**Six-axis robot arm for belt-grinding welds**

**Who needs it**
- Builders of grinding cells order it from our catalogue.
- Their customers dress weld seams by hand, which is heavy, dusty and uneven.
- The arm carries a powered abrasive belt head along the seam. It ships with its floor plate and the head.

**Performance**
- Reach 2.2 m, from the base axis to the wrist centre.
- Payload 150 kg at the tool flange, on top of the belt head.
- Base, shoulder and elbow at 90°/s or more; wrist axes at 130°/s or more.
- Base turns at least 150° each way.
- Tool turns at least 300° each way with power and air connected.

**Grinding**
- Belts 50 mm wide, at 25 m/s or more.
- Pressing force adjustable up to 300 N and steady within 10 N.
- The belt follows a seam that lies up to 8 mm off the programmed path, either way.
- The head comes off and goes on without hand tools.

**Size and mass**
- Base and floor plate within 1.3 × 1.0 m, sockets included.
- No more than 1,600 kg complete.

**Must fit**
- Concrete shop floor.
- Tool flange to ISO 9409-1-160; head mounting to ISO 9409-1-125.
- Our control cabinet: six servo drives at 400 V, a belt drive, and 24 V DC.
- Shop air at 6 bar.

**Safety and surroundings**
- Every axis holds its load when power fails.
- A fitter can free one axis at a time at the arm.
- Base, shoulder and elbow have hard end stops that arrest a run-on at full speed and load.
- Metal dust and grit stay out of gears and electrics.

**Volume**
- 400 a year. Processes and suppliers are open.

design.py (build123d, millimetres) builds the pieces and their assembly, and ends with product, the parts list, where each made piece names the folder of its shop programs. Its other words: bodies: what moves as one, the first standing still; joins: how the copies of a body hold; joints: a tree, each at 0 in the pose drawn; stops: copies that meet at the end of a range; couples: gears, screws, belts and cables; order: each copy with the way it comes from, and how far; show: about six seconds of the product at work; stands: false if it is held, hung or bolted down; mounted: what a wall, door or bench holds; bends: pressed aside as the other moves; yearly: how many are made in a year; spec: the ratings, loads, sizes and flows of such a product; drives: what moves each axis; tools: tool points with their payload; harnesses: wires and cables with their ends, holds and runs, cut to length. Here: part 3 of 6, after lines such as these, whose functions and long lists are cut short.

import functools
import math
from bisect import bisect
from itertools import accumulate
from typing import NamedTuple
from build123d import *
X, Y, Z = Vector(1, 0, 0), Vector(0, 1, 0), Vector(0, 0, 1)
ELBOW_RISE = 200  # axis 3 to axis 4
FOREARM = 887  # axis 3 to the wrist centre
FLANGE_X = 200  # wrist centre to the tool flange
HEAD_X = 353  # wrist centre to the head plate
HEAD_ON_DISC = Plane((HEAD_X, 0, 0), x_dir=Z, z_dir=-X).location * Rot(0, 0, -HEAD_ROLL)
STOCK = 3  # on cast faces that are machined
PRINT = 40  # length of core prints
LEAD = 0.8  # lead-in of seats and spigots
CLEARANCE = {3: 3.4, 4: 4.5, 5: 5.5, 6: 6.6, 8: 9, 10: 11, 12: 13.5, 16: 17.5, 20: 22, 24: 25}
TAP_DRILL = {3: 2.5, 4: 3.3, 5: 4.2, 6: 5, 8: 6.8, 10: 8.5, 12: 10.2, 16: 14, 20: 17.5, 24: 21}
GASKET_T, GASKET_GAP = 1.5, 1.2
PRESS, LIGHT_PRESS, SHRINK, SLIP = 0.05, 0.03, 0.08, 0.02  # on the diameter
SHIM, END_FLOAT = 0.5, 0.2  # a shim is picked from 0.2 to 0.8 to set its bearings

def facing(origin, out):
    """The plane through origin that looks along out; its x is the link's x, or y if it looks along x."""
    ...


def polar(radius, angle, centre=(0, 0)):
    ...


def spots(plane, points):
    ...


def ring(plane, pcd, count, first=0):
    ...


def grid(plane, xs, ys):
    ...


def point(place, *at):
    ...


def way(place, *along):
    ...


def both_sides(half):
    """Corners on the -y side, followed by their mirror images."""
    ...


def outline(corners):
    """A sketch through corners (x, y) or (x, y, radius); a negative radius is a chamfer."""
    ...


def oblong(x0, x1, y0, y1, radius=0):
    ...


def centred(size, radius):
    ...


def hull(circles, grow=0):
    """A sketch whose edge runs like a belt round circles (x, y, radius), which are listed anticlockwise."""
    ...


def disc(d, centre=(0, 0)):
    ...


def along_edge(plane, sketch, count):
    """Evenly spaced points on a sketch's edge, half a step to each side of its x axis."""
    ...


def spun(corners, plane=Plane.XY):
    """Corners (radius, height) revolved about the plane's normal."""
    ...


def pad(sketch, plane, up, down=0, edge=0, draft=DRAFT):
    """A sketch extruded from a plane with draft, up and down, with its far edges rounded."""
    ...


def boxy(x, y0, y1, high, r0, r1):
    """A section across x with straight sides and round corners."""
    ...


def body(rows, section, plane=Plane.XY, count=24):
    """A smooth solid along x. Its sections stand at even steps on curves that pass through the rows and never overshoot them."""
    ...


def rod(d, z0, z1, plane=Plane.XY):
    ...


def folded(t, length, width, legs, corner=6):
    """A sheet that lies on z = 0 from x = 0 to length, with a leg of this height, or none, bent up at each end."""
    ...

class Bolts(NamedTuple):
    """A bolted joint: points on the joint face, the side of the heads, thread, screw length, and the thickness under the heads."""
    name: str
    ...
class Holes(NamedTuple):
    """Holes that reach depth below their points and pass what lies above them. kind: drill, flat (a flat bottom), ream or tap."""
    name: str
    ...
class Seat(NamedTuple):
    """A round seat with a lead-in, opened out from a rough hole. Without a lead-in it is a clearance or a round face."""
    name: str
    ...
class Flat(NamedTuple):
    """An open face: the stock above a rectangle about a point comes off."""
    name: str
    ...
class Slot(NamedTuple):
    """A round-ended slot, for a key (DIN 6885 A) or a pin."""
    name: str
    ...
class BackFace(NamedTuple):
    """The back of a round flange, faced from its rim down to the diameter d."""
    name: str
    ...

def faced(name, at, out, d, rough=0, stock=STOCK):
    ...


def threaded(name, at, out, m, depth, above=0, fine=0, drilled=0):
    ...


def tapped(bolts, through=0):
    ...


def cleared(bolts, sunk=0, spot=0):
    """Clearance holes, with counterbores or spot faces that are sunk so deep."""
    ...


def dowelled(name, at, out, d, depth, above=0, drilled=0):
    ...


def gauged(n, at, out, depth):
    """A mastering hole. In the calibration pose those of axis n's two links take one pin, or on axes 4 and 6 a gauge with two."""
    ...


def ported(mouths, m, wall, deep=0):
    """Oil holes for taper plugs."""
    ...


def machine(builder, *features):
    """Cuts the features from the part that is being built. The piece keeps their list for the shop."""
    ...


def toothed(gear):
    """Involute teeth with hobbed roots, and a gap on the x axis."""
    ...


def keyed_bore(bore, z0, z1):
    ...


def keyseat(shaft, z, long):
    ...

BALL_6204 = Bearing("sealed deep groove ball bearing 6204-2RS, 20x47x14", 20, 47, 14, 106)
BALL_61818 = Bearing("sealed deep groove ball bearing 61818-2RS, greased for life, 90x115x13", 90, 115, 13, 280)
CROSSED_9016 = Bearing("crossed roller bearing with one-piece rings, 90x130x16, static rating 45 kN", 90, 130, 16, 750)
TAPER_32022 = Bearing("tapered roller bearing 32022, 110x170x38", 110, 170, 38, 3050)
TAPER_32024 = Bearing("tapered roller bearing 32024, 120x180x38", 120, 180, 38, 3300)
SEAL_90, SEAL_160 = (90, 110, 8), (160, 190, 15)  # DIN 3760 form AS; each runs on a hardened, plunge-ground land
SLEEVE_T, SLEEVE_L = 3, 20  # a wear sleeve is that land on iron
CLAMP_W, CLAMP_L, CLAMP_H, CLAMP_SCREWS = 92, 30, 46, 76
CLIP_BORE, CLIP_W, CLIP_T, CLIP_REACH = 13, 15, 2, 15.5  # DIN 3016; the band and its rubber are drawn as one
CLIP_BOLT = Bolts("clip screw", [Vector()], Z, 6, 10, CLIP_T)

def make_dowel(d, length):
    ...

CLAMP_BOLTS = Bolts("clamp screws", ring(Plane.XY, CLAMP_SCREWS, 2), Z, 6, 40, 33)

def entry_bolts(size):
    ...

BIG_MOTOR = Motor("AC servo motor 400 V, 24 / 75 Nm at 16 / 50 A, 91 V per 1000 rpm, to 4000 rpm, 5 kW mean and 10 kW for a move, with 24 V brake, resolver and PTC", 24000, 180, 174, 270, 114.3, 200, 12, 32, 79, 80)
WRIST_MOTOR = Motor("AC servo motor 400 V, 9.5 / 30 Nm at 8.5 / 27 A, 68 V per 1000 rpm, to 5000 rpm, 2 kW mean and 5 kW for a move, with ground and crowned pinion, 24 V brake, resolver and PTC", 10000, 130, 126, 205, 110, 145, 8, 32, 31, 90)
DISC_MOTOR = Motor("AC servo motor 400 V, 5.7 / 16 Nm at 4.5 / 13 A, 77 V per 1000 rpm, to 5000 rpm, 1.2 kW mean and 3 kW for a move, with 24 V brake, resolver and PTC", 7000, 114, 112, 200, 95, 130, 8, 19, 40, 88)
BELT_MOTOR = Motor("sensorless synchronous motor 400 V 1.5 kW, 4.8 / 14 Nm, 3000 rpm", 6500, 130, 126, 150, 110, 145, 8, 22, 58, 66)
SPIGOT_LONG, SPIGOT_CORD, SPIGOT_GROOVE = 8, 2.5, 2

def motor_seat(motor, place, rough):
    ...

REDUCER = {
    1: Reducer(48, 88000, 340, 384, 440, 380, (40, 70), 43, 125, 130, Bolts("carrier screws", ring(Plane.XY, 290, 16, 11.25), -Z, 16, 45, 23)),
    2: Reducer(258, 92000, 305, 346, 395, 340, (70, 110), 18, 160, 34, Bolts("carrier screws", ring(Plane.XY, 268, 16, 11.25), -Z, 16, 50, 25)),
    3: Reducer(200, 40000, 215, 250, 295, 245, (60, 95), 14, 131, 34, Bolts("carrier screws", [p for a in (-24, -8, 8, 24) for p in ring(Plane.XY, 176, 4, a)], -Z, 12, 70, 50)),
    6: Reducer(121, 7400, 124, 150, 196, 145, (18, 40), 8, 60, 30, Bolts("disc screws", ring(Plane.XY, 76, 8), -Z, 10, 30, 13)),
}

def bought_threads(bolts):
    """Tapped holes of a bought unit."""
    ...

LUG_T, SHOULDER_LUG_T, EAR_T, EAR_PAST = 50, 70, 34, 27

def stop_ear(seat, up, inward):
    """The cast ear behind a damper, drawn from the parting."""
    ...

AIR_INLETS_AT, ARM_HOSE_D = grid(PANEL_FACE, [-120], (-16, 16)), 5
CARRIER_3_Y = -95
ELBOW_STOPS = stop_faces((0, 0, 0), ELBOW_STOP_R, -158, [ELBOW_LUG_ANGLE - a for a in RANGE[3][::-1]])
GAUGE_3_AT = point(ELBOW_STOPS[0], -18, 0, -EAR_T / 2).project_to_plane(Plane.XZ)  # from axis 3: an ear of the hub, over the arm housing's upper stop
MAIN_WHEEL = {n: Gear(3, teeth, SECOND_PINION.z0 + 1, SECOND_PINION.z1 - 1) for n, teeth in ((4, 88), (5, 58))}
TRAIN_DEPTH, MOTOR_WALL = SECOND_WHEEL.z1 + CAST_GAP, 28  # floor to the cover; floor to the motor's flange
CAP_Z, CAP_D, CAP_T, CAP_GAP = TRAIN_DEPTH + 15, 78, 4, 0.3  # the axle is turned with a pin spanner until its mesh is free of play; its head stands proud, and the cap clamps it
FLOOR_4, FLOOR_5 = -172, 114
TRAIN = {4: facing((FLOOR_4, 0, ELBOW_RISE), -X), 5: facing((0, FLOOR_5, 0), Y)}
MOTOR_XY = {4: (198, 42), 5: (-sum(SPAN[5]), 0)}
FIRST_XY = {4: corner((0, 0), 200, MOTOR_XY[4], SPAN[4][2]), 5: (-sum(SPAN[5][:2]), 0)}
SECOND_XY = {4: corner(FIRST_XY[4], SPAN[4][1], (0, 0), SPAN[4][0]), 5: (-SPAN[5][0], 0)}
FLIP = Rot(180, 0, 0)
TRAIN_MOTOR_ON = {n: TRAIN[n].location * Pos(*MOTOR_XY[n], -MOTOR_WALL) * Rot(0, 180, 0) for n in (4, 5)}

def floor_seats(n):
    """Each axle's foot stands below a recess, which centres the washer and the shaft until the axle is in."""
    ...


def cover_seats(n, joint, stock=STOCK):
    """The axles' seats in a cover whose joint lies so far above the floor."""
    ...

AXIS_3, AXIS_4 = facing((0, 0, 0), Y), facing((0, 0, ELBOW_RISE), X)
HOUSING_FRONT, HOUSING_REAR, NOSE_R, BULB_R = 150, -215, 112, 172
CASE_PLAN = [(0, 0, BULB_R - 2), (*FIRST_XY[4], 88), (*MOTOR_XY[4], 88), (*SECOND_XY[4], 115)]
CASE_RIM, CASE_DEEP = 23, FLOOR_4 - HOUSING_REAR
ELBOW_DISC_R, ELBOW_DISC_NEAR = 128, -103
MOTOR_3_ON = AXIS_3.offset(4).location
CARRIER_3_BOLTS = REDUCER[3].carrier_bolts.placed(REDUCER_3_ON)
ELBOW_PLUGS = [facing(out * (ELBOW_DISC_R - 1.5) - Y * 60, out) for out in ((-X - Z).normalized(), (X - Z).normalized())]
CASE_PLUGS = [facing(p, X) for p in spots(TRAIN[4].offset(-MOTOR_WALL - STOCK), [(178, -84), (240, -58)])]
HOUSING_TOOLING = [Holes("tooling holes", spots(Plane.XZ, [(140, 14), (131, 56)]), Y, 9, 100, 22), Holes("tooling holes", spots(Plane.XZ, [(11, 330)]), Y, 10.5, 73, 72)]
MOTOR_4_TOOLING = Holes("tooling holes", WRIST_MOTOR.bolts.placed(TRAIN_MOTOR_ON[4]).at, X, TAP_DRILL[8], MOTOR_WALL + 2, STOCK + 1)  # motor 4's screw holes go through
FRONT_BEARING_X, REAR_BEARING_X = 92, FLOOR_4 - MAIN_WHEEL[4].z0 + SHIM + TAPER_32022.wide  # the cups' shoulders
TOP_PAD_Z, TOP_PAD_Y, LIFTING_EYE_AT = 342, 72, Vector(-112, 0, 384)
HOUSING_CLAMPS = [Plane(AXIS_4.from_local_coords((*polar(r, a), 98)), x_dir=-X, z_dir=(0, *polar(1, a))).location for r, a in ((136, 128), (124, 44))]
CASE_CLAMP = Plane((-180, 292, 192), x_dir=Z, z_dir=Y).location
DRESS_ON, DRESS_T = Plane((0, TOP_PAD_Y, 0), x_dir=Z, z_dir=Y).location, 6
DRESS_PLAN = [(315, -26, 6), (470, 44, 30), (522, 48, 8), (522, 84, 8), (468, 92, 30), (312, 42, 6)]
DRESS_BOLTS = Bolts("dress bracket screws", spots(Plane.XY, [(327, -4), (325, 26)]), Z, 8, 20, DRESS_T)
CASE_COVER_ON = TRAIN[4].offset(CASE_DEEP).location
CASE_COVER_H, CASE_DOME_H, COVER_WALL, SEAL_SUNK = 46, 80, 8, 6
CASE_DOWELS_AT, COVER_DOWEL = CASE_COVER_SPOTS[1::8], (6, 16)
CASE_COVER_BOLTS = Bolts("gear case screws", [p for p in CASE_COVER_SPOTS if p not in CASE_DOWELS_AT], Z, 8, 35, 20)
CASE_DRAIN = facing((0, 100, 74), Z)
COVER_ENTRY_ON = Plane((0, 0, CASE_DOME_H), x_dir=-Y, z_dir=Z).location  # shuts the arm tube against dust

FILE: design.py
@functools.cache
def housing_skin():
    with BuildPart() as saddle:  # for the two clamps on top
        add(pad(oblong(47, 149, 230, 326, 8), Plane.XZ, 100, 100))
        for on in HOUSING_CLAMPS:
            split(bisect_by=Plane(on), keep=Keep.BOTTOM)
    with BuildPart() as skin:
        add(spun([(0, HOUSING_REAR - STOCK), (BULB_R, HOUSING_REAR - STOCK), (BULB_R + 2, -135, 160), (124, 10, 250), (NOSE_R + 4, 100, 100), (NOSE_R, HOUSING_FRONT + STOCK), (0, HOUSING_FRONT + STOCK)], AXIS_4))
        add(spun([(0, 0), (87, 0), (87, 150), (60, 300), (0, 300)], Plane(TRAIN_MOTOR_ON[4])), mode=Mode.SUBTRACT)  # room for motor 4
        add(pad(hull(CASE_PLAN), TRAIN[4].offset(-MOTOR_WALL - STOCK), MOTOR_WALL + CASE_DEEP + 2 * STOCK, draft=0))
        add(spun([(0, ELBOW_DISC_NEAR), (ELBOW_DISC_R - 3, ELBOW_DISC_NEAR, 6), (ELBOW_DISC_R, 0), (ELBOW_DISC_R - 1, 12, 2), (0, 12)], AXIS_3))
        add(pad(outline([(110, -12), (162, -12, 14), (166, 30, 30), (138, 125), (70, 125), (100, 50)]), Plane.XZ, 98, 20, edge=6))  # chin under the nose
        split(bisect_by=Plane.YZ.offset(161), keep=Keep.BOTTOM)  # the flat that the housing is set down on
        add(pad(oblong(-110, 44, 250, TOP_PAD_Z, 10), Plane.XZ, TOP_PAD_Y, TOP_PAD_Y, edge=4))  # pad for extra equipment
        add(pad(oblong(-190, -92, 300, LIFTING_EYE_AT.Z, 12), Plane.XZ, 28, 28, edge=6))  # lifting boss
        add(pad(disc(18), facing((HOUSING_FRONT - 14, 8 - NOSE_R, ELBOW_RISE + 24), -Y), 12, edge=3))  # knob on the nose
        add([saddle.part, pad(centred((CLAMP_W + 8, CLAMP_L + 6), 8), Plane(CASE_CLAMP).offset(-16), 16)])
        add(spun([(0, STOCK), (121, STOCK), (126, 200), (0, 200)], Plane(MOTOR_3_ON)), mode=Mode.SUBTRACT)  # room for motor 3
        add(spun([(0, 0), (136, 0, 6), (154, 36), (156, 100), (0, 100)], facing((0, ELBOW_DISC_NEAR - 1, 0), -Y)), mode=Mode.SUBTRACT)  # room for reducer 3
        add([stop_ear(seat, 14, 32) for seat in ELBOW_STOPS])
    return skin.part


@functools.cache
def housing_rooms():
    with BuildPart() as gears:
        add(spun([(0, FLOOR_4 - 10), (81, FLOOR_4 - 10), (81, REAR_BEARING_X - STOCK), (77, REAR_BEARING_X - STOCK), (77, -124), (100, -120), (104, -158, 8), (161, -158, 8), (161, -120, 60), (112, 10, 100), (103, 74, 8), (81, 80), (81, 95), (86, 95),
                  (86, HOUSING_FRONT + 10), (0, HOUSING_FRONT + 10)], AXIS_4))
        add(spun([(0, -200), (170, -200), (168, -136), (142, -92), (112, -92), (112, -22), (133, -14), (138, 200), (0, 200)], AXIS_3), mode=Mode.SUBTRACT)
        add([rod(196, -330, 0, TRAIN[4].shift_origin(TRAIN[4].from_local_coords(MOTOR_XY[4]))), rod(72, -MOTOR_WALL, 0, TRAIN[4].shift_origin(TRAIN[4].from_local_coords(SECOND_XY[4])))], mode=Mode.SUBTRACT)
        add(rod(28, -32, 0, facing(LIFTING_EYE_AT, Z)), mode=Mode.SUBTRACT)  # keeps the eye's hole out of the oil
        add(pad(hull(CASE_PLAN, -CASE_RIM), TRAIN[4], CASE_DEEP + 10, draft=0))
    floor = CARRIER_3_Y - STOCK
    elbow = spun([(0, ELBOW_DISC_NEAR - PRINT), (102, ELBOW_DISC_NEAR - PRINT), (104, floor), (74, floor), (74, -36, 8), (53, -22), (51, PRINT), (0, PRINT)], AXIS_3)
    chin = pad(outline([(130, 0, 6), (151, 0, 8), (154, 30, 20), (141, 72, 8), (112, 72, 5)]), Plane.XZ, 84, PRINT, draft=1)
    return [gears.part, elbow, chin]


def make_arm_housing():
    front, floor, motor = AXIS_4.offset(HOUSING_FRONT).origin, TRAIN[4].origin, TRAIN_MOTOR_ON[4].position
    with BuildPart() as housing:
        add(housing_skin())
        add(housing_rooms(), mode=Mode.SUBTRACT)
        machine(housing,
                faced("nose", front, X, 2 * NOSE_R + 8, 168),
                Seat("seal seat H8", front, X, *SEAL_160[1:], 168),
                Seat("front bearing seat H7", front - X * SEAL_160[2], X, TAPER_32024.od, HOUSING_FRONT - SEAL_160[2] - FRONT_BEARING_X, 158),
                Seat("way in for the face mill", motor, X, 54, 1, lead=0, stock=STOCK), Flat("motor 4 face", motor, X, 134, 134, corner=25),
                *motor_seat(WRIST_MOTOR, TRAIN_MOTOR_ON[4], 0), Seat("pinion hole", motor - X * SPIGOT_LONG, X, 44, MOTOR_WALL - SPIGOT_LONG + 1, lead=0),
                Flat("cover face", point(CASE_COVER_ON, 58, 4, 0), -X, 472, 364),
                Seat("rear bearing seat H7", floor, -X, TAPER_32022.od, REAR_BEARING_X - FLOOR_4, 150), *floor_seats(4),
                Seat("carrier 3 seat H7", Y * ELBOW_DISC_NEAR, -Y, REDUCER[3].carrier, CARRIER_3_Y - ELBOW_DISC_NEAR, 144),
                faced("motor 3 face", MOTOR_3_ON.position, Y, 236, 98), *motor_seat(BIG_MOTOR, MOTOR_3_ON, 98),
                *cleared(CARRIER_3_BOLTS, MOTOR_3_ON.position.Y - CARRIER_3_Y - CARRIER_3_BOLTS.grip),
                *tapped(CASE_COVER_BOLTS.placed(CASE_COVER_ON)), *dowelled("cover dowels", [point(CASE_COVER_ON, p) for p in CASE_DOWELS_AT], -X, COVER_DOWEL[0], COVER_DOWEL[1] / 2),
                *[hole for on in (*HOUSING_CLAMPS, CASE_CLAMP) for hole in tapped(CLAMP_BOLTS.placed(on))],
                *tapped(DRESS_BOLTS.placed(DRESS_ON)), *threaded("equipment holes", grid(Plane.XY.offset(TOP_PAD_Z), (-14, 30), (-38, 38)), Z, 8, 11),
                *threaded("equipment holes", [Vector(-45, -TOP_PAD_Y, 331)], -Y, 6, 6), *threaded("lifting eye", [LIFTING_EYE_AT], Z, 12, 16), *ported(ELBOW_PLUGS, 20, 56), *ported(CASE_PLUGS, 10, MOTOR_WALL + STOCK + 2), *HOUSING_TOOLING, MOTOR_4_TOOLING,
                *gauged(3, GAUGE_3_AT + Y * (ELBOW_STOPS[0].position.Y - EAR_PAST), -Y, 20), *gauged(4, front + Vector(-10, NOSE_R, 0), Y, 8))
    return housing.part


@functools.cache
def case_cover_skin():
    with BuildPart() as skin:
        add(pad(hull(CASE_PLAN), Plane.XY.offset(-STOCK), CASE_COVER_H + STOCK, edge=14, draft=3))
        add(spun([(0, -STOCK), (BULB_R, -STOCK), (BULB_R - 3, 50, 40), (74, CASE_DOME_H - 4, 3), (72, CASE_DOME_H + STOCK), (0, CASE_DOME_H + STOCK)]))
        for xy in (FIRST_XY[4], SECOND_XY[4]):
            add(pad(disc(CAP_D + 8, xy), Plane.XY.offset(CASE_COVER_H - 2), CAP_Z - CASE_DEEP + STOCK + 2 - CASE_COVER_H, draft=10))
        add(pad(disc(28), CASE_DRAIN.offset(-16), 16, edge=2, draft=3))
    return skin.part


@functools.cache
def case_cover_rooms():
    bosses = TRAIN_DEPTH - CASE_DEEP
    with BuildPart() as room:
        add(pad(hull(CASE_PLAN, 1 - CASE_RIM), Plane.XY.offset(-STOCK), CASE_COVER_H - COVER_WALL + STOCK, PRINT, edge=6))
        add(spun([(0, 0), (140, 0), (138, 49, 10), (78, 62, 6), (70, 59, 6), (48, 58), (46, CASE_DOME_H + PRINT), (0, CASE_DOME_H + PRINT)]))
        for xy in (FIRST_XY[4], SECOND_XY[4]):
            add(spun([(0, bosses), (50, bosses), (52, 70), (0, 70)], facing(xy, Z)), mode=Mode.SUBTRACT)
    return [room.part]


def make_case_cover():
    with BuildPart() as cover:
        add(case_cover_skin())
        add(case_cover_rooms(), mode=Mode.SUBTRACT)
        machine(cover, Flat("joint face", Vector(58, 4, 0), -Z, 472, 364), *cover_seats(4, CASE_DEEP, 28), *ported([CASE_DRAIN], 10, 21),
                faced("entry plate face", Z * CASE_DOME_H, Z, 152, 90), Seat("seal seat H8", Z * CASE_DOME_H, Z, SEAL_90[1], SEAL_90[2] + SEAL_SUNK, 90), *cleared(CASE_COVER_BOLTS, 36, 14),
                *dowelled("dowel holes", CASE_DOWELS_AT, -Z, COVER_DOWEL[0], 12, drilled=52), *tapped(entry_bolts("small").placed(COVER_ENTRY_ON)))
    return cover.part


def make_dress_bracket():
    with BuildPart() as bracket:
        extrude(outline(DRESS_PLAN), amount=DRESS_T)
        machine(bracket, *cleared(DRESS_BOLTS), Holes("strap holes", spots(Plane.XY, [(505, 66), (480, 66), (440, 57), (400, 41)]), Z, 11, 1, DRESS_T))
    return bracket.part


# The arm tube, along z from the floor of the gear room; only its flange shows.
WRIST_FACE, WRIST_FLANGE_R, WRIST_FLANGE_T, WRIST_SPIGOT = -712, 104, 18, 110
TUBE_FACE, TUBE_FLANGE_T, TUBE_BORE = FLOOR_4 - FOREARM - WRIST_FACE, 22, 70
TUBE_END, TUBE_NUT = CASE_DEEP + CASE_DOME_H - 4, (100, 130, 18)  # KMK 20, M100 x 2
TUBE_KEY, TUBE_HUB_R, TUBE_NUT_Z = keyseat(105, 39, 63), 70, 75
SLEEVES_Z = {160: TUBE_FACE + TUBE_FLANGE_T, 90: TUBE_NUT_Z + 22}
TUBE_SEATS = [*(d + PRESS - 2 * SLEEVE_T for d in SLEEVES_Z), TAPER_32024.d + 0.02, TAPER_32022.d, 2 * TUBE_KEY.at.X + SHRINK]  # ground, for the sleeves, the cones and the wheel
TUBE_ON = facing((FLOOR_4 - FOREARM, 0, 0), -X).location  # in the wrist
WRIST_BOLTS = Bolts("wrist screws", ring(Plane.XY.offset(TUBE_FACE), 184, 16, 11.25), -Z, 10, 35, WRIST_FLANGE_T)


def make_arm_tube():
    cone = FLOOR_4 - FRONT_BEARING_X - TAPER_32024.wide
    back, nut, spigot, shoulder = TUBE_FACE + TUBE_FLANGE_T, TUBE_NUT_Z, WRIST_SPIGOT / 2 - 0.05, MAIN_WHEEL[4].z0
    nose, tail, front, rear, wheel = (d / 2 for d in TUBE_SEATS)
    with BuildPart() as tube:
        add(spun([(TUBE_BORE / 2, TUBE_FACE - 6), (spigot, TUBE_FACE - 6, -LEAD), (spigot, TUBE_FACE), (WRIST_FLANGE_R, TUBE_FACE, -1), (WRIST_FLANGE_R, back, -1), (nose, back),
                  (nose, cone - 2, -LEAD), (71, cone - 2), (71, cone), (front, cone), (front, cone + 40), (rear + 1.5, cone + 50), (rear + 1.5, -41), (rear, -41), (rear, shoulder, -0.4),
                  (wheel, shoulder), (wheel, nut - 1, -LEAD), (TUBE_NUT[0] / 2 - 1.5, nut - 1), (TUBE_NUT[0] / 2 - 1.5, nut + 3), (TUBE_NUT[0] / 2, nut + 3), (TUBE_NUT[0] / 2, nut + 22, -1.5),
                  (tail, nut + 22), (tail, TUBE_END, -LEAD), (TUBE_BORE / 2 + 2, TUBE_END), (TUBE_BORE / 2, TUBE_END - 6)]))
        machine(tube, TUBE_KEY, *tapped(WRIST_BOLTS, TUBE_FLANGE_T))
    return tube.part


def make_tube_wheel():
    """Shrunk on the tube, where it bears 4500 Nm without its key. The lock nut holds it to its shoulder, and a shim under it sets both bearings."""
    gear = MAIN_WHEEL[4]
    with BuildPart() as wheel:
        add([toothed(gear), spun([(0, gear.z1), (TUBE_HUB_R, gear.z1), (TUBE_HUB_R, TUBE_NUT_Z, -1), (0, TUBE_NUT_Z)])])
        add(keyed_bore(2 * TUBE_KEY.at.X, gear.z0, TUBE_NUT_Z), mode=Mode.SUBTRACT)
    return wheel.part


def make_lock_nut():
    d, od, high = TUBE_NUT
    with BuildPart() as nut:
        add(spun([(d / 2, 0), (od / 2, 0, -3), (od / 2, high, -1), (d / 2, high)]))
        with PolarLocations(od / 2, 4):
            Box(8, 10, 2 * high, mode=Mode.SUBTRACT)
    return nut.part


# ---------------------------------------------------------------- wrist housing, with the drive of axis 5
FORK_HALF, CHEEK_END_R, GEAR_FACE, CABLE_FACE = 104, 109, 149, -166
WRIST_ROWS = [(-700, -81, 81, 81, 78, 78), (-640, -80, 80, 80, 76, 76), (-595, -122, 100, 87, 64, 76), (-548, CABLE_FACE - STOCK, 122, 94, 26, 64), (-470, CABLE_FACE - STOCK, 143, 98, 14, 44),
              (-370, CABLE_FACE - STOCK, GEAR_FACE + STOCK, 102, 11, 26), (-110, CABLE_FACE - STOCK, GEAR_FACE + STOCK, 109, 9, 7),
              (115, CABLE_FACE - STOCK, GEAR_FACE + STOCK, 108, 9, 7)]  # x; cable side, gear side; half depth; their corners
THROAT = [(-330, -124), (-245, -96, 200), (-192, -64, 80), (-166, -22, 30)]
MOTOR_ROOM = [(-281, 0, 89), (-450, 0, 87)]
GEAR_ROOM = [(0, 0, 94), (*SECOND_XY[5], 93), (-305, 0, 58), (*SECOND_XY[5], 93)]
GEAR_COVER_PLAN = [(0, 0, 108), (-115, 0, 107.5), (-305, 0, 76), (-115, 0, 107.5)]
CABLE_COVER_PLAN = [(0, 0, 105), (-110, 0, 104.5), (-450, 0, 88), (-110, 0, 104.5)]
GEAR_COVER_T, GEAR_CROWN_H, CABLE_COVER_T = 38, 49, 4
GEAR_COVER_ON, CABLE_COVER_ON = facing((0, GEAR_FACE, 0), Y).location, facing((0, CABLE_FACE, 0), -Y).location
GEAR_COVER_SPOTS = along_edge(Plane.XY, hull(GEAR_COVER_PLAN, -7), 28)
GEAR_DOWELS_AT = GEAR_COVER_SPOTS[4::14]
GEAR_COVER_BOLTS = Bolts("gear cover screws", [p for p in GEAR_COVER_SPOTS if p not in GEAR_DOWELS_AT], Z, 6, 50, GEAR_COVER_T)
CABLE_COVER_BOLTS = Bolts("cable cover screws", along_edge(Plane.XY, hull(CABLE_COVER_PLAN, -8), 14), Z, 6, 16, CABLE_COVER_T + GASKET_GAP)
CABLE_FLOOR, GROMMET_D, GROMMET_SQUEEZE, GROMMET_AT = -FORK_HALF - 11, 30, 1.8, (-98, 0)
GROMMET_HOLES = {"swivel 1": ((0, -6.5), ARM_HOSE_D), "swivel 2": ((0, 6.5), ARM_HOSE_D), "ring power": ((6.5, 0), 5.2), "ring signal": ((-6.5, 0), 4.7)}  # one for each line, as stretched by it
TRUNNION_BEARINGS, TRUNNION_BOSS_Y = (CROSSED_9016, BALL_61818), 129  # the gear side takes the tooth force
GAUGE_5_AT, TIP_EAR_T = Vector(119, 0, 23), 20  # an ear on each cheek, beside the tilt housing's nose
SIDES = [facing((0, 0, 0), side).location for side in (Y, -Y)]  # gear side, cable side
NECK_CLAMP = Plane((-475, CLAMP_H / 2, 0), x_dir=Z, z_dir=-Y).location
# Motor 6's lead rolls in a flat loop behind the cable cover, from a clip on a post to one on the trunnion: axis 5 bends it and does not twist it
CLIP_POST, CLIP_PIN = 30, (10, 40)
CHEEK_CLIPS = {name: Plane((x, CABLE_FLOOR, z), x_dir=eye, z_dir=-Y).location for name, x, z, eye in (("lines", -172, CLIP_REACH, -Z), ("lead", -160, -35.5, Z), ("loop", -146, -56, -Z))}
THROAT_PLUGS = [facing((THROAT[-1][0], y, 0), X) for y in (-16, 16)]  # plugged core vents
BACK_PLUGS = [facing((-472, 142.5, z), Y) for z in (-58, 58)]  # plugged tooling holes


def fork_gap(wall=0):
    """The room between the cheeks, whose throat is tapered so that the tilt housing can fold back."""
    throat = [(x - wall, y + wall / 2, *r) for x, y, *r in THROAT]
    with BuildPart() as gap:
        extrude(Plane.XZ * outline(both_sides([(200, -200), (throat[0][0], -200), *throat])), amount=FORK_HALF + wall, both=True)
        fillet([e for e in gap.edges() if abs(e.center().Y) > FORK_HALF - 1 and abs(e.center().Z) < 130 and e.center().X < 0], 12)
    return gap.part


@functools.cache
def wrist_skin():
    with BuildPart() as skin:
        add(body(WRIST_ROWS, boxy, count=32))
        extrude(Plane.XZ * hull([(0, 0, CHEEK_END_R), (-700, 0, 300)]), amount=200, both=True, mode=Mode.INTERSECT)
        add(fork_gap(), mode=Mode.SUBTRACT)
        add(spun([(0, -STOCK), (WRIST_FLANGE_R, -STOCK), (WRIST_FLANGE_R, WRIST_FLANGE_T + STOCK, 3), (0, WRIST_FLANGE_T + STOCK)], facing((WRIST_FACE, 0, 0), X)))
        add(spun([(0, -4), (33, -4), (30, 11, 4), (0, 11)], facing((SECOND_XY[5][0], FORK_HALF, 0), -Y)))  # behind the second axle's foot
        for y in (FORK_HALF, -FORK_HALF - TIP_EAR_T):
            extrude(Plane.XZ.offset(y) * hull([(100, GAUGE_5_AT.Z, 15), (GAUGE_5_AT.X, GAUGE_5_AT.Z, 10)]), amount=TIP_EAR_T)
    return skin.part


@functools.cache
def wrist_rooms():
    bosses = [rod(bearing.od + 15, 0, TRUNNION_BOSS_Y + STOCK, Plane(side)) for side, bearing in zip(SIDES, TRUNNION_BEARINGS)]
    with BuildPart() as cables:
        add(pad(hull(MOTOR_ROOM), facing((0, -150, 0), Y), 272, edge=44, draft=0.5))
        add(spun([(0, WRIST_FACE - 10), (50, WRIST_FACE - 10), (50, -700), (67, -640, 60), (78, -560, 60), (80, -470), (0, -470)], facing((0, 0, 0), X)))
        add(pad(outline([(-604, -30, 20), (-584, -112, 40), (-548, -149, 24), (-470, -149, 20), (-470, -30, 20)]), Plane.XY.offset(-58), 116, draft=0))
        add(fork_gap(10), mode=Mode.SUBTRACT)
        add(pad(oblong(MOTOR_XY[5][0] - 87, 0, -150, 150), TRAIN[5].offset(-MOTOR_WALL - STOCK), 100, draft=0), mode=Mode.SUBTRACT)
        add(pad(hull(CABLE_COVER_PLAN, -16), facing((0, CABLE_FLOOR, 0), -Y), CABLE_FLOOR - CABLE_FACE + 10, draft=0))
        add([bosses[1], pad(centred((CLAMP_W + 4, 20), 6), Plane(NECK_CLAMP).offset(-110), 110, draft=0)], mode=Mode.SUBTRACT)
    with BuildPart() as gears:
        add(pad(hull(GEAR_ROOM), TRAIN[5], GEAR_FACE - FLOOR_5 + 10, draft=0))
        add(bosses[0], mode=Mode.SUBTRACT)
    return [cables.part, gears.part, rod(48, -MOTOR_WALL - 6, 9, Plane(TRAIN_MOTOR_ON[5])), *[rod(100, FORK_HALF - 6, TRUNNION_BOSS_Y + 6, Plane(side)) for side in SIDES]]


def make_wrist_housing():
    motor, face = TRAIN_MOTOR_ON[5].position, X * WRIST_FACE
    trunnions = [feature for out, bearing in zip((Y, -Y), TRUNNION_BEARINGS) for feature in (
        faced("trunnion boss", out * TRUNNION_BOSS_Y, out, bearing.od + 22, 98), Seat("trunnion bearing seat H7", out * TRUNNION_BOSS_Y, out, bearing.od, bearing.wide, 98),
        Seat("seal seat H8", out * (TRUNNION_BOSS_Y - bearing.wide), out, SEAL_90[1], TRUNNION_BOSS_Y - bearing.wide - FORK_HALF + 1, 98, 0.4),
        *gauged(5, GAUGE_5_AT + out * (FORK_HALF + TIP_EAR_T), out, TIP_EAR_T + 2))]
    with BuildPart() as housing:
        add(wrist_skin())
        add(wrist_rooms(), mode=Mode.SUBTRACT)
        machine(housing,
                faced("flange", face, -X, 2 * WRIST_FLANGE_R + 6, 96), Seat("tube spigot H7", face, -X, WRIST_SPIGOT, 7, 96), BackFace("screw seats", face + X * WRIST_FLANGE_T, -X, 166, 2 * WRIST_FLANGE_R),
                Holes("wrist screws", WRIST_BOLTS.placed(TUBE_ON).at, -X, CLEARANCE[WRIST_BOLTS.m], WRIST_FLANGE_T + 1), *gauged(4, face + Vector(WRIST_FLANGE_T / 2, WRIST_FLANGE_R, 0), Y, 10),
                Flat("gear cover face", Vector(-170, GEAR_FACE, 0), Y, 580, 230, 4), Flat("cable cover face", Vector(-230, CABLE_FACE, 0), -Y, 700, 230, 4), *trunnions, *floor_seats(5),
                Seat("pinion hole", motor + Y * MOTOR_WALL, Y, 56, MOTOR_WALL + STOCK + 1, 46, lead=0), Flat("motor 5 face", motor, -Y, 134, 134, corner=25), *motor_seat(WRIST_MOTOR, TRAIN_MOTOR_ON[5], 54),
                *tapped(GEAR_COVER_BOLTS.placed(GEAR_COVER_ON)), *dowelled("cover dowels", [point(GEAR_COVER_ON, p) for p in GEAR_DOWELS_AT], Y, COVER_DOWEL[0], COVER_DOWEL[1] / 2),
                *tapped(CABLE_COVER_BOLTS.placed(CABLE_COVER_ON)), *tapped(CLAMP_BOLTS.placed(NECK_CLAMP)), *threaded("clip screws", [on.position for on in CHEEK_CLIPS.values()], -Y, CLIP_BOLT.m, 13),
                *ported(THROAT_PLUGS, 10, 32), *ported(BACK_PLUGS, 10, 34))
    return housing.part


@functools.cache
def gear_cover_skin():
    with BuildPart() as skin:
        add(pad(hull(GEAR_COVER_PLAN), Plane.XY.offset(-STOCK), GEAR_CROWN_H + STOCK, edge=18))
        add(pad(disc(128), Plane.XY.offset(GEAR_CROWN_H - 2), 5, edge=2, draft=10))
        ridge = hull([(*xy[5], CAP_D / 2 + 11) for xy in (FIRST_XY, SECOND_XY)])  # both caps are sunk in it
        add(pad(ridge, Plane.XY.offset(GEAR_CROWN_H - 2), FLOOR_5 + CAP_Z - GEAR_FACE + STOCK + 2 - GEAR_CROWN_H, edge=2, draft=10))
    return skin.part

@functools.cache
def gear_cover_rooms():
    return [pad(hull(GEAR_ROOM), Plane.XY.offset(-STOCK), FLOOR_5 + TRAIN_DEPTH - GEAR_FACE + STOCK, PRINT, edge=3)]


GEAR_COVER_PLUGS = [facing((x, y, GEAR_CROWN_H), Z) for x, y in ((-300, 0), (-52, 62))]


def make_gear_cover():
    with BuildPart() as cover:
        add(gear_cover_skin())
        add(gear_cover_rooms(), mode=Mode.SUBTRACT)
        machine(cover, Flat("joint face", Vector(-136, 0, 0), -Z, 502, 228), *cover_seats(5, GEAR_FACE - FLOOR_5), *cleared(GEAR_COVER_BOLTS, GEAR_CROWN_H - GEAR_COVER_T),
                *dowelled("dowel holes", GEAR_DOWELS_AT, -Z, COVER_DOWEL[0], GEAR_CROWN_H), *ported(GEAR_COVER_PLUGS, 10, 12))
    return cover.part


def make_cable_cover():
    with BuildPart() as cover:
        extrude(Plane.XY.offset(GASKET_GAP) * (hull(CABLE_COVER_PLAN) - disc(GROMMET_D, GROMMET_AT)), amount=CABLE_COVER_T)
        machine(cover, *cleared(CABLE_COVER_BOLTS))
    return cover.part


def make_cable_gasket():
    with BuildPart() as gasket:
        extrude(hull(CABLE_COVER_PLAN, 2) - hull(CABLE_COVER_PLAN, -16), amount=GASKET_T)
        machine(gasket, *cleared(CABLE_COVER_BOLTS))
    return gasket.part


def make_grommet():
    r, t = (GROMMET_D + GROMMET_SQUEEZE) / 2, CABLE_COVER_T
    with BuildPart() as grommet:
        add(spun([(0, -2), (r + 3, -2, -1), (r + 3, 0), (r, 0), (r, t), (r + 4, t), (r + 4, t + 4, 2), (0, t + 4)]))
        add([rod(d, -2, t + 4, facing(at, Z)) for at, d in GROMMET_HOLES.values()], mode=Mode.SUBTRACT)
    return grommet.part


def make_clip_pin():
    with BuildPart() as pin:
        add(Pos(0, 0, -CLIP_PIN[1]) * make_dowel(CLIP_PIN[0] + 0.024, CLIP_PIN[1]))  # p6
        machine(pin, bought_threads(CLIP_BOLT))
    return pin.part


# ---------------------------------------------------------------- tilt housing, with the drive of axis 6
TILT_NOSE_R, MOTOR_6_X, CARRIER_6_X = 100, 78, 168
AXIS_6 = facing((0, 0, 0), X)
MOTOR_6_ON = Plane(X * MOTOR_6_X, x_dir=-Y, z_dir=-X).location
REDUCER_6_ON = facing(X * CARRIER_6_X, -X).location
TILT_FACE = CARRIER_6_X - REDUCER[6].flange[1]
EAR_R, EAR_INNER, EAR_WEB, EAR_OUTER, EAR_SEAT = 66, 61, 90, 101, 96
TRUNNION_BORE, TRUNNION_SPIGOT, TRUNNION_END = 40, 50, TRUNNION_BOSS_Y + 2.5
TRUNNION_SPOTS = ring(Plane.XY.offset(EAR_SEAT), 68, 10)
TRUNNION_DOWELS_AT, TRUNNION_DOWEL, TRUNNION_DOWEL_IN = TRUNNION_SPOTS[::5], (10, 70), 17
TRUNNION_PLUG = (10, 30)  # shuts the dowel hole over the lead slot
TRUNNION_BOLTS = [Bolts("trunnion screws", [p for p in TRUNNION_SPOTS if p not in TRUNNION_DOWELS_AT], Z, 10, length, grip) for length, grip in ((70, 51), (55, TRUNNION_END - EAR_SEAT))]
TORQUE_ARM_T = 3
CASE_6_SPOTS = ring(AXIS_6.offset(TILT_FACE), 174, 12, 210)
CASE_6_BOLTS = Bolts("reducer 6 screws", CASE_6_SPOTS[2:], X, 8, 40, REDUCER[6].flange[1] - REDUCER[6].flange[0])
TORQUE_ARM_BOLTS = CASE_6_BOLTS._replace(at=CASE_6_SPOTS[:2], grip=CASE_6_BOLTS.grip + TORQUE_ARM_T)
TILT_PLUGS = [facing(X * 100 + out * (TILT_NOSE_R - 1), out) for out in ring(AXIS_6, 2, 2, 75)]
TILT_TOOLING = Holes("tooling holes", CASE_6_SPOTS[2::6], X, TAP_DRILL[8], TILT_FACE - MOTOR_6_X + STOCK + 1, STOCK + 2)
FLANGE_ON = Plane(X * FLANGE_X, x_dir=Z, z_dir=X).location
FLANGE_D, FLANGE_PILOT, FLANGE_SPOTS, FLANGE_DOWEL = 200, 100, ring(Plane.XY, 160, 12), (12, 24)  # ISO 9409-1-160-11-M12
DISC_BOLTS = REDUCER[6].carrier_bolts.placed(REDUCER_6_ON)
GAUGE_6_WAY = AXIS_6.from_local_coords(polar(1, 105))
LEAD_SLOT = Slot("lead slot", Vector(-42, -EAR_OUTER, 0), -Y, 16, 70, EAR_OUTER - EAR_INNER + 1, X)  # motor 6's lead slides in through it and stays straight
BOOT_BORE, BOOT_LONG = 30, 50  # seals the cable-side trunnion to motor 6


@functools.cache
def tilt_skin():
    with BuildPart() as skin:
        add(spun([(0, MOTOR_6_X - STOCK), (TILT_NOSE_R - 2, MOTOR_6_X - STOCK, 6), (TILT_NOSE_R, TILT_FACE + STOCK), (0, TILT_FACE + STOCK)], AXIS_6))
        for side in SIDES:
            add(pad(hull([(0, 0, EAR_R), (70, 0, 46)]), Plane(side).offset(EAR_INNER), EAR_WEB - EAR_INNER, edge=4))
            add(pad(disc(2 * EAR_R - 12), Plane(side).offset(EAR_WEB), EAR_OUTER - EAR_WEB, edge=2))
    return skin.part


@functools.cache
def tilt_rooms():
    return [spun([(0, MOTOR_6_X - 10), (43, MOTOR_6_X - 10), (43, 100), (60, 104), (60, TILT_FACE + 10), (0, TILT_FACE + 10)], AXIS_6)]


def make_tilt_housing():
    ears = [feature for side, bolts in zip(SIDES, TRUNNION_BOLTS) for feature in (
        Seat("trunnion seat H7", point(side, Z * EAR_OUTER), way(side, Z), BALL_61818.d, EAR_OUTER - EAR_SEAT),
        Seat("cable way", point(side, Z * EAR_SEAT), way(side, Z), TRUNNION_BORE, EAR_SEAT - EAR_INNER + 1, lead=0), *tapped(bolts.placed(side)))]
    with BuildPart() as housing:
        add(tilt_skin())
        add(tilt_rooms(), mode=Mode.SUBTRACT)
        machine(housing, *ears, LEAD_SLOT, *dowelled("dowel holes", [point(SIDES[0], p) for p in TRUNNION_DOWELS_AT], Y, TRUNNION_DOWEL[0], TRUNNION_DOWEL_IN),
                faced("reducer 6 face", X * TILT_FACE, X, 2 * TILT_NOSE_R + 6, 116), Seat("reducer 6 seat H7", X * TILT_FACE, X, REDUCER[6].spigot, REDUCER[6].spigot_long + 1, 116),
                Flat("motor 6 face", X * MOTOR_6_X, -X, 118, 140, corner=25), *motor_seat(DISC_MOTOR, MOTOR_6_ON, 82),
                *tapped(CASE_6_BOLTS._replace(at=CASE_6_SPOTS)), *ported(TILT_PLUGS, 10, 58), TILT_TOOLING,
                *gauged(5, GAUGE_5_AT + Y * (TILT_NOSE_R - 3), Y, 10), *gauged(6, X * GAUGE_5_AT.X + GAUGE_6_WAY * TILT_NOSE_R, GAUGE_6_WAY, 10))
    return housing.part


def make_trunnion():
    r, bore, spigot = BALL_61818.d / 2, TRUNNION_BORE / 2, (TRUNNION_SPIGOT - SLIP) / 2
    with BuildPart() as trunnion:
        add(spun([(bore, EAR_SEAT, -LEAD), (r, EAR_SEAT, -1), (r, TRUNNION_BOSS_Y + SHIM), (r + 4, TRUNNION_BOSS_Y + SHIM), (r + 4, TRUNNION_END, -0.5), (spigot, TRUNNION_END), (spigot, TRUNNION_END + 5, -LEAD), (bore, TRUNNION_END + 5, -3)]))
        machine(trunnion, *cleared(TRUNNION_BOLTS[1]), *dowelled("dowel holes", TRUNNION_DOWELS_AT, -Z, TRUNNION_DOWEL[0], TRUNNION_END - EAR_SEAT + 1))
    return trunnion.part


def make_tilt_wheel():
    gear, r, recess = MAIN_WHEEL[5], TRUNNION_SPIGOT / 2, CROSSED_9016.od / 2 + 11
    bolts = TRUNNION_BOLTS[0].placed(Pos(0, 0, -FLOOR_5))
    z0, z1 = TRUNNION_END - FLOOR_5, EAR_SEAT + bolts.grip - FLOOR_5
    with BuildPart() as wheel:
        add(toothed(gear))
        add(spun([(0, gear.z0), (recess, gear.z0), (recess, z0, -1.5), (r + LEAD, z0), (r, z0 + LEAD), (r, z1), (45, z1), (48, gear.z1), (0, gear.z1)]), mode=Mode.SUBTRACT)
        machine(wheel, *cleared(bolts._replace(at=[Vector(p.X, p.Y, z0) for p in bolts.at], grip=z1 - z0)),
                *dowelled("dowel holes", [Vector(p.X, p.Y, z1) for p in TRUNNION_DOWELS_AT], Z, TRUNNION_DOWEL[0], z1 - z0 + 1))
    return wheel.part


def make_tool_disc():
    seat, r, pilot, carrier = CARRIER_6_X - FLANGE_X, FLANGE_D / 2, FLANGE_PILOT / 2, REDUCER[6].carrier / 2
    out = way(FLANGE_ON.inverse(), GAUGE_6_WAY)
    with BuildPart() as part:
        add(spun([(0, seat), (carrier, seat), (carrier, seat - 4, -LEAD), (r, seat - 4, -1), (r, 0, -1.5), (pilot, 0, -LEAD), (pilot, -8), (0, -8)]))
        machine(part, *cleared(DISC_BOLTS.seen_from(FLANGE_ON), 11), *threaded("tool screws", FLANGE_SPOTS[1:], Z, 12, 18, drilled=6 - seat), *dowelled("dowel hole", FLANGE_SPOTS[:1], Z, FLANGE_DOWEL[0], FLANGE_DOWEL[1] / 2),
                *gauged(6, out * r + Z * (seat + 8), out, 10))
    return part.part


# ---------------------------------------------------------------- tool changer: z from the flange outward
ADAPTER_T, CHANGER_H, TOOL_PLATE_T, CHANGER_R = 28, 52, 34, 60
SWIVEL_Z, SWIVEL_R, TORQUE_ARM_R = (34, 68), 92, 103
CHANGER_FACE = ADAPTER_T + CHANGER_H  # where the tool plate parts from the robot's half
CHANGER_END = CHANGER_FACE + TOOL_PLATE_T
LOCK_D, LOCK_LONG = 60, 18  # a spring drives the boss's balls out into the tool plate, and air frees them; balls and piston are not drawn
LOCK_PINS_AT, LOCK_PIN = ring(Plane.XY.offset(CHANGER_FACE), 125, 2, 60), (12, 14)
ADAPTER_BOLTS = Bolts("adapter screws", FLANGE_SPOTS[1:], Z, 12, 30, 15)
CHANGER_BOLTS = Bolts("changer screws", ring(Plane.XY.offset(ADAPTER_T), 88, 6), Z, 10, 55, 39)
HEAD_BOLTS = Bolts("head screws", ring(Plane.XY.offset(CHANGER_END), 125, 6, 30), Z, 10, 70, HEAD_X - FLANGE_X - CHANGER_END + 15)  # ISO 9409-1-125-6-M10
TOOL_DOWEL = (10, 20)
TOOL_DOWELS_AT = {"changer": ring(Plane.XY.offset(ADAPTER_T), 88, 1, 30), "hub": ring(Plane.XY.offset(CHANGER_END), 125, 1), "plate": ring(Plane.XY.offset(HEAD_X - FLANGE_X), 125, 2)}
CHANGER_PILOT = 63
HEAD_PILOT, HEAD_PILOT_DEEP, HEAD_SPIGOT_H = 80, 8, 6  # the tool plate's recess, and the head hub's spigot in it
TORQUE_ARM_ANGLE = 135  # from the flange's x
TORQUE_ARM_ON = Rot(0, 0, TORQUE_ARM_ANGLE + 180) * Pos(-TORQUE_ARM_R - TORQUE_ARM_T, 0, CARRIER_6_X - REDUCER[6].flange[0] - FLANGE_X)
SWIVEL_BOLT = Bolts("swivel screw", [Vector(TORQUE_ARM_R, 0, sum(SWIVEL_Z) / 2)], X, 6, 12, TORQUE_ARM_T).placed(Rot(0, 0, TORQUE_ARM_ANGLE))
SWIVEL_PORTS = [facing((x, SWIVEL_R + 12, sum(SWIVEL_Z) / 2), Y) for x in (-33, 33, -12, 12)]  # air for the head and to unlock; the slip ring's power and signals
HEAD_PORTS = [facing((*polar(94, a), CHANGER_END - 12), Vector(polar(1, a))) for a in (196, 210, 226)]  # the lead, and two outlets of the head's air


def nipple(mouth):
    return spun([(0, -22), (6.5, -22), (6.5, 0, -1), (2, 0), (2, -10), (0, -10)], mouth)


def tool_dowels(name, out, place=Pos(), depth=TOOL_DOWEL[1] / 2):
    return dowelled(f"{name} dowels", [point(place, p) for p in TOOL_DOWELS_AT[name]], way(place, out), TOOL_DOWEL[0], depth)


def make_adapter():
    with BuildPart() as adapter:
        add(spun([(CHANGER_PILOT / 2, -6), (FLANGE_PILOT / 2 - 0.02, -6, -LEAD), (FLANGE_PILOT / 2 - 0.02, 0), (FLANGE_D / 2, 0, -1), (FLANGE_D / 2, ADAPTER_T, -1), (CHANGER_PILOT / 2, ADAPTER_T, -LEAD)]))
        machine(adapter, *cleared(ADAPTER_BOLTS, ADAPTER_T - ADAPTER_BOLTS.grip), *threaded("changer screws", CHANGER_BOLTS.at, Z, 10, 20, drilled=ADAPTER_T + 7), *tool_dowels("changer", Z),
                *dowelled("dowel hole", FLANGE_SPOTS[:1], -Z, FLANGE_DOWEL[0], ADAPTER_T + 1))
    return adapter.part


def make_changer():
    z0, z1, pilot = SWIVEL_Z[0] - 0.05, SWIVEL_Z[1] + 0.05, CHANGER_PILOT / 2 - 0.02
    boss, pin = LOCK_D / 2 - 0.02, LOCK_PIN[0] / 2 - 0.02
    with BuildPart() as changer:
        add(spun([(0, ADAPTER_T - 5), (pilot, ADAPTER_T - 5, -LEAD), (pilot, ADAPTER_T), (70, ADAPTER_T), (70, z0), (CHANGER_R, z0), (CHANGER_R, z1), (76, z1), (76, CHANGER_FACE, -1),
                  (boss, CHANGER_FACE), (boss, CHANGER_FACE + LOCK_LONG, -3), (0, CHANGER_FACE + LOCK_LONG)]))
        with Locations(*LOCK_PINS_AT):
            add(spun([(0, 0), (pin, 0), (pin, LOCK_PIN[1], -2), (0, LOCK_PIN[1])]))
        machine(changer, *cleared(CHANGER_BOLTS, CHANGER_H - CHANGER_BOLTS.grip), *tool_dowels("changer", -Z, depth=TOOL_DOWEL[1] / 2 + 1))
    return changer.part


def make_tool_plate():
    """The changer's other half, which stays on the head."""
    pilot, bore, floor = HEAD_PILOT / 2, LOCK_D / 2, CHANGER_FACE + LOCK_LONG + 1
    with BuildPart() as plate:
        add(spun([(0, floor), (bore, floor), (bore, CHANGER_FACE, -1), (82, CHANGER_FACE, -1), (82, CHANGER_END, -1), (pilot, CHANGER_END, -LEAD), (pilot, CHANGER_END - HEAD_PILOT_DEEP), (0, CHANGER_END - HEAD_PILOT_DEEP)]))
        add([nipple(port) for port in HEAD_PORTS])
        machine(plate, bought_threads(HEAD_BOLTS), Holes("pin bushes", LOCK_PINS_AT, -Z, LOCK_PIN[0], LOCK_PIN[1] + 1), *tool_dowels("hub", Z, depth=TOOL_DOWEL[1] / 2 + 1))
    return plate.part


def make_swivel():
    with BuildPart() as swivel:
        add(spun([(CHANGER_R + 0.03, SWIVEL_Z[0]), (SWIVEL_R, SWIVEL_Z[0], -2), (SWIVEL_R, SWIVEL_Z[1], -2), (CHANGER_R + 0.03, SWIVEL_Z[1])]))
        add([rod(22, -20, 0, facing(SWIVEL_BOLT.at[0], SWIVEL_BOLT.out)), *[nipple(port) for port in SWIVEL_PORTS]])
        machine(swivel, bought_threads(SWIVEL_BOLT))
    return swivel.part


def make_torque_arm():
    """Keeps the swivel's ring from turning with the tool."""
    bolts = TORQUE_ARM_BOLTS.seen_from(FLANGE_ON * TORQUE_ARM_ON)
    with BuildPart() as arm:
        add(folded(TORQUE_ARM_T, 30, 62, (SWIVEL_Z[1] - 4 - TORQUE_ARM_ON.position.Z, 0), 4))
        machine(arm, *cleared(bolts), *cleared(SWIVEL_BOLT.seen_from(TORQUE_ARM_ON)))
    return arm.part


# ---------------------------------------------------------------- belt head: z from the plate toward the wrist
FLANGE_IN_HEAD = HEAD_ON_DISC.inverse() * FLANGE_ON
HEAD_PLATE_T, HUB_H, HUB_R = 15, HEAD_X - FLANGE_X - CHANGER_END, 77
HEAD_PLAN = [(-512, -318, 20), (-250, -345, 60), (43, -222, 30), (60, -112, 20), (205, -58, 8), (188, 110, 8), (22, 92, 20), (-74, 168, 20), (-330, 180, 40), (-408, 137, 20)]
GUSSET_ANGLES, GUSSET_TIP = (117, 250), 172
HUB_BOLTS = Bolts("hub screws", [Vector(polar(105, a)) for a in GUSSET_ANGLES], -Z, 8, 35, HEAD_PLATE_T)
BEAM_ON, BEAM_SIZE = Pos(-486, -300) * Rot(0, 0, 77), (476, 30, 50)
BEAM_BOLTS = Bolts("beam screws", grid(Plane.XY, (24, 154, 347), [0]), Z, 8, 55, 42)
HOOD_T, HOOD_PLAN = 5, [(385, 15, 3), (478, 15, 6), (545, -26, 6), (540, -120, 4), (470, -54, 20), (385, -15, 3)]
HOOD_BOLTS = Bolts("corner plate screws", grid(Plane.XY.offset(BEAM_SIZE[2]), (402, 448), [0]), Z, 6, 16, HOOD_T)
HANDLE_BOLTS = Bolts("handle screws", [Vector(x, BEAM_SIZE[1] / 2, 18) for x in (286, 466)], -Y, 6, 40, BEAM_SIZE[1])
BELT_W, BELT_T, WHEEL_W, WHEEL_TOP = 50, 1.2, 60, -HEAD_PLATE_T - 3
BELT_TOP, WHEEL_UNDER = WHEEL_TOP - (WHEEL_W - BELT_W) / 2, WHEEL_TOP - WHEEL_W
ROLLER_R, TYRE_R, DRIVE_R = 38, 46, 100
ROLLER_CROWN, DRIVE_CROWN = 0.4, 0.8  # the outer thirds of a wheel fall away by so much
IDLER_AT, CONTACT_AT = (-138, 86), (372, 34)
TENSION_AT, DRIVE_AT = (-325, 86), (-358, -210)
BELT_MOTOR_ON = Pos(*DRIVE_AT) * Rot(0, 0, -13)
# A slide: its wheel's axle on the origin, the cylinder behind it along -x.
CYLINDER_X, CYLINDER_W, CYLINDER_H = (-290, -182), 120, 56
SLIDE_TRAVEL = {"contact": (-10, 10), "tension": (-25, 25)}  # the contact stroke takes -18 to 16 of the tension slide's; the rest is for the belt's length tolerance
YOKE_X, YOKE_T, YOKE_H, GUIDE_Y = -142, 12, 50, 40
SPACER_T = WHEEL_W - BELT_W  # under the tension cylinder
SLIDE_ON = {"contact": Pos(*CONTACT_AT) * Rot(0, 0, 5), "tension": Pos(*TENSION_AT, -HEAD_PLATE_T - SPACER_T - CYLINDER_H) * Rot(0, 0, 125)}
CYLINDER_HOLES = grid(Plane.XY, (CYLINDER_X[0] + 10, CYLINDER_X[1] - 10), (-23, 23))
CYLINDER_BOLTS = {"contact": Bolts("cylinder screws", CYLINDER_HOLES, Z, 8, 70, CYLINDER_H), "tension": Bolts("cylinder screws", [p + Z * (CYLINDER_H + SPACER_T) for p in CYLINDER_HOLES], -Z, 8, 80, CYLINDER_H + SPACER_T)}
CYLINDER_PORT = facing((CYLINDER_X[0] + 28, -CYLINDER_W / 2 - 14, CYLINDER_H - 11), -Y)
YOKE_BOLTS = Bolts("wheel arm screws", [Vector(YOKE_X, y, z) for y in (-22, 22) for z in (14, 42)], X, 8, 25, HEAD_PLATE_T)
# Tracking: the tension wheel's arm swivels on a shoulder screw, and a disc spring keeps it on the yoke with 650 N. Two thumb screws bear on the yoke's edge:
# they tilt the wheel while the belt runs, 1.2 degrees a turn and 3 each way, and lock against each other
PIVOT_ON, PIVOT_D, PIVOT_LONG = facing((YOKE_X, 0, CYLINDER_H / 2), X).location, 10, 16  # ISO 7379
PIVOT_BOLT, PIVOT_SPRING = Bolts("pivot screw", [PIVOT_ON.position], X, 8, 13, 0), (10.2, 20, 0.8)  # DIN 2093 B 20, 1.35 high when free
TRACKING_BAR_T, TRACKING_BAR_PLAN = 6, [(-158, -57, 6), (-138, -57, 6), (-126, -32, 8), (-107, -32, 6)]
TRACKING_BAR_Z, THUMB_SCREW = -HEAD_PLATE_T - TRACKING_BAR_T, (6, 30)  # DIN 464
TRACKING_BAR_BOLTS = Bolts("tracking bar screws", grid(Plane.XY.offset(-HEAD_PLATE_T), [-116], (-22, 22)), -Z, 6, 16, TRACKING_BAR_T)
THUMB_SCREWS_AT = grid(Plane.XY.offset(TRACKING_BAR_Z), [YOKE_X - YOKE_T / 2], (-48, 48))
YOKE_THREADS = {"contact": YOKE_BOLTS, "tension": PIVOT_BOLT}
AXLE_ON = {"contact": SLIDE_ON["contact"], "idler": Pos(*IDLER_AT), "tension": SLIDE_ON["tension"] * Pos(0, 0, -HEAD_PLATE_T) * FLIP}
AXLE_D, AXLE_FLANGE_D, END_WASHER_T = 26, 66, 4
AXLE_BOLTS = Bolts("axle screws", ring(Plane.XY, 50, 6), Z, 6, 16, 5)
ROLLER_BEARINGS_Z = (WHEEL_TOP - BALL_6204.wide, WHEEL_UNDER + 10)
ROLLER_BOLT = Bolts("end screw", [Z * (ROLLER_BEARINGS_Z[1] + 0.3)], -Z, 8, 20, END_WASHER_T + 0.3)
DRIVE_BOLT = Bolts("end screw", [Z * -BELT_MOTOR.shaft_long], -Z, 8, 20, END_WASHER_T)
END_WASHER = (8.4, 28, 0, END_WASHER_T)
BELT_GUARD_T = 3
BELT_GUARD_SIZE = {"top": (WHEEL_W + 28, 222, (30, 40)), "side": (WHEEL_W + 12, 180, (52, 36))}  # depth, length, flanges
BELT_GUARD_ON = {name: Pos(at) * Rot(0, 0, turn) * Plane((0, 0, 0), x_dir=-Z, z_dir=-Y).location for name, at, turn in (("top", (-200, 184, BELT_GUARD_T), -2.7), ("side", (-495, -80, -HEAD_PLATE_T), 77))}
BELT_GUARD_BOLTS = {"top": Bolts("guard screws", [Vector(BELT_GUARD_T, y, 21) for y in (-80, 80)], -X, 4, 10, BELT_GUARD_T),
                    "side": Bolts("guard screws", [Vector(0, y, 45.5) for y in (-44, 44)], X, 4, 10, BELT_GUARD_T)}
VALVE_ON = {"regulator": Pos(-360, 26) * Rot(0, 0, -50), "pressure valve": Pos(-196, -42) * Rot(0, 0, 20), "valve block": Pos(-214, -168) * Rot(0, 0, -13)}
VALVE_BOLTS = Bolts("valve screws", grid(Plane.XY, [0], (-36, 36)), Z, 6, 16, 6)
VALVE_PORTS = [facing((44, y, 22), X) for y in (-12, 12)]
VALVE_LEAD = facing((0, 0, 60), Z)


def make_head_plate():
    with BuildPart() as plate:
        extrude(outline(HEAD_PLAN), amount=-HEAD_PLATE_T)
        threads = [BEAM_BOLTS.placed(BEAM_ON), BELT_MOTOR.bolts.placed(BELT_MOTOR_ON), AXLE_BOLTS.placed(AXLE_ON["idler"]), *[CYLINDER_BOLTS[n].placed(on) for n, on in SLIDE_ON.items()],
                   *[BELT_GUARD_BOLTS[n].placed(on) for n, on in BELT_GUARD_ON.items()], *[VALVE_BOLTS.placed(on) for on in VALVE_ON.values()]]
        machine(plate, Seat("motor spigot H7", Vector(DRIVE_AT), Z, BELT_MOTOR.spigot, HEAD_PLATE_T + 0.5, BELT_MOTOR.spigot - 4), Seat("axle seat H7", Vector(IDLER_AT), Z, AXLE_D, HEAD_PLATE_T + 0.5, AXLE_D - 4),
                *cleared(HEAD_BOLTS.placed(FLANGE_IN_HEAD)), *cleared(HUB_BOLTS), *tool_dowels("plate", -Z, FLANGE_IN_HEAD, HEAD_PLATE_T + 1),
                Holes("hose hole", [HOSE_HOLE_AT], Z, 20, HEAD_PLATE_T + 1), *[hole for bolts in threads for hole in tapped(bolts, HEAD_PLATE_T)])
    return plate.part


HOSE_HOLE_AT = Vector(-118, 8, 0)


@functools.cache
def head_hub_skin():
    with BuildPart() as gusset:
        add(pad(outline(both_sides([(50, -38), (GUSSET_TIP, -12, 8)])), Plane.XY.offset(-STOCK), HUB_H, draft=3))
        split(bisect_by=Plane((GUSSET_TIP, 0, 6), z_dir=(0.42, 0, 1)), keep=Keep.BOTTOM)
    with BuildPart() as skin:
        add(spun([(26, -STOCK), (HUB_R, -STOCK), (HUB_R - 2, HUB_H + STOCK), (HEAD_PILOT / 2 + STOCK + 1, HUB_H + STOCK),
                  (HEAD_PILOT / 2 + STOCK, HUB_H + HEAD_SPIGOT_H + STOCK), (29, HUB_H + HEAD_SPIGOT_H + STOCK)]))
        with Locations(*[Rot(0, 0, a) for a in GUSSET_ANGLES]):
            add(gusset.part)
    return skin.part
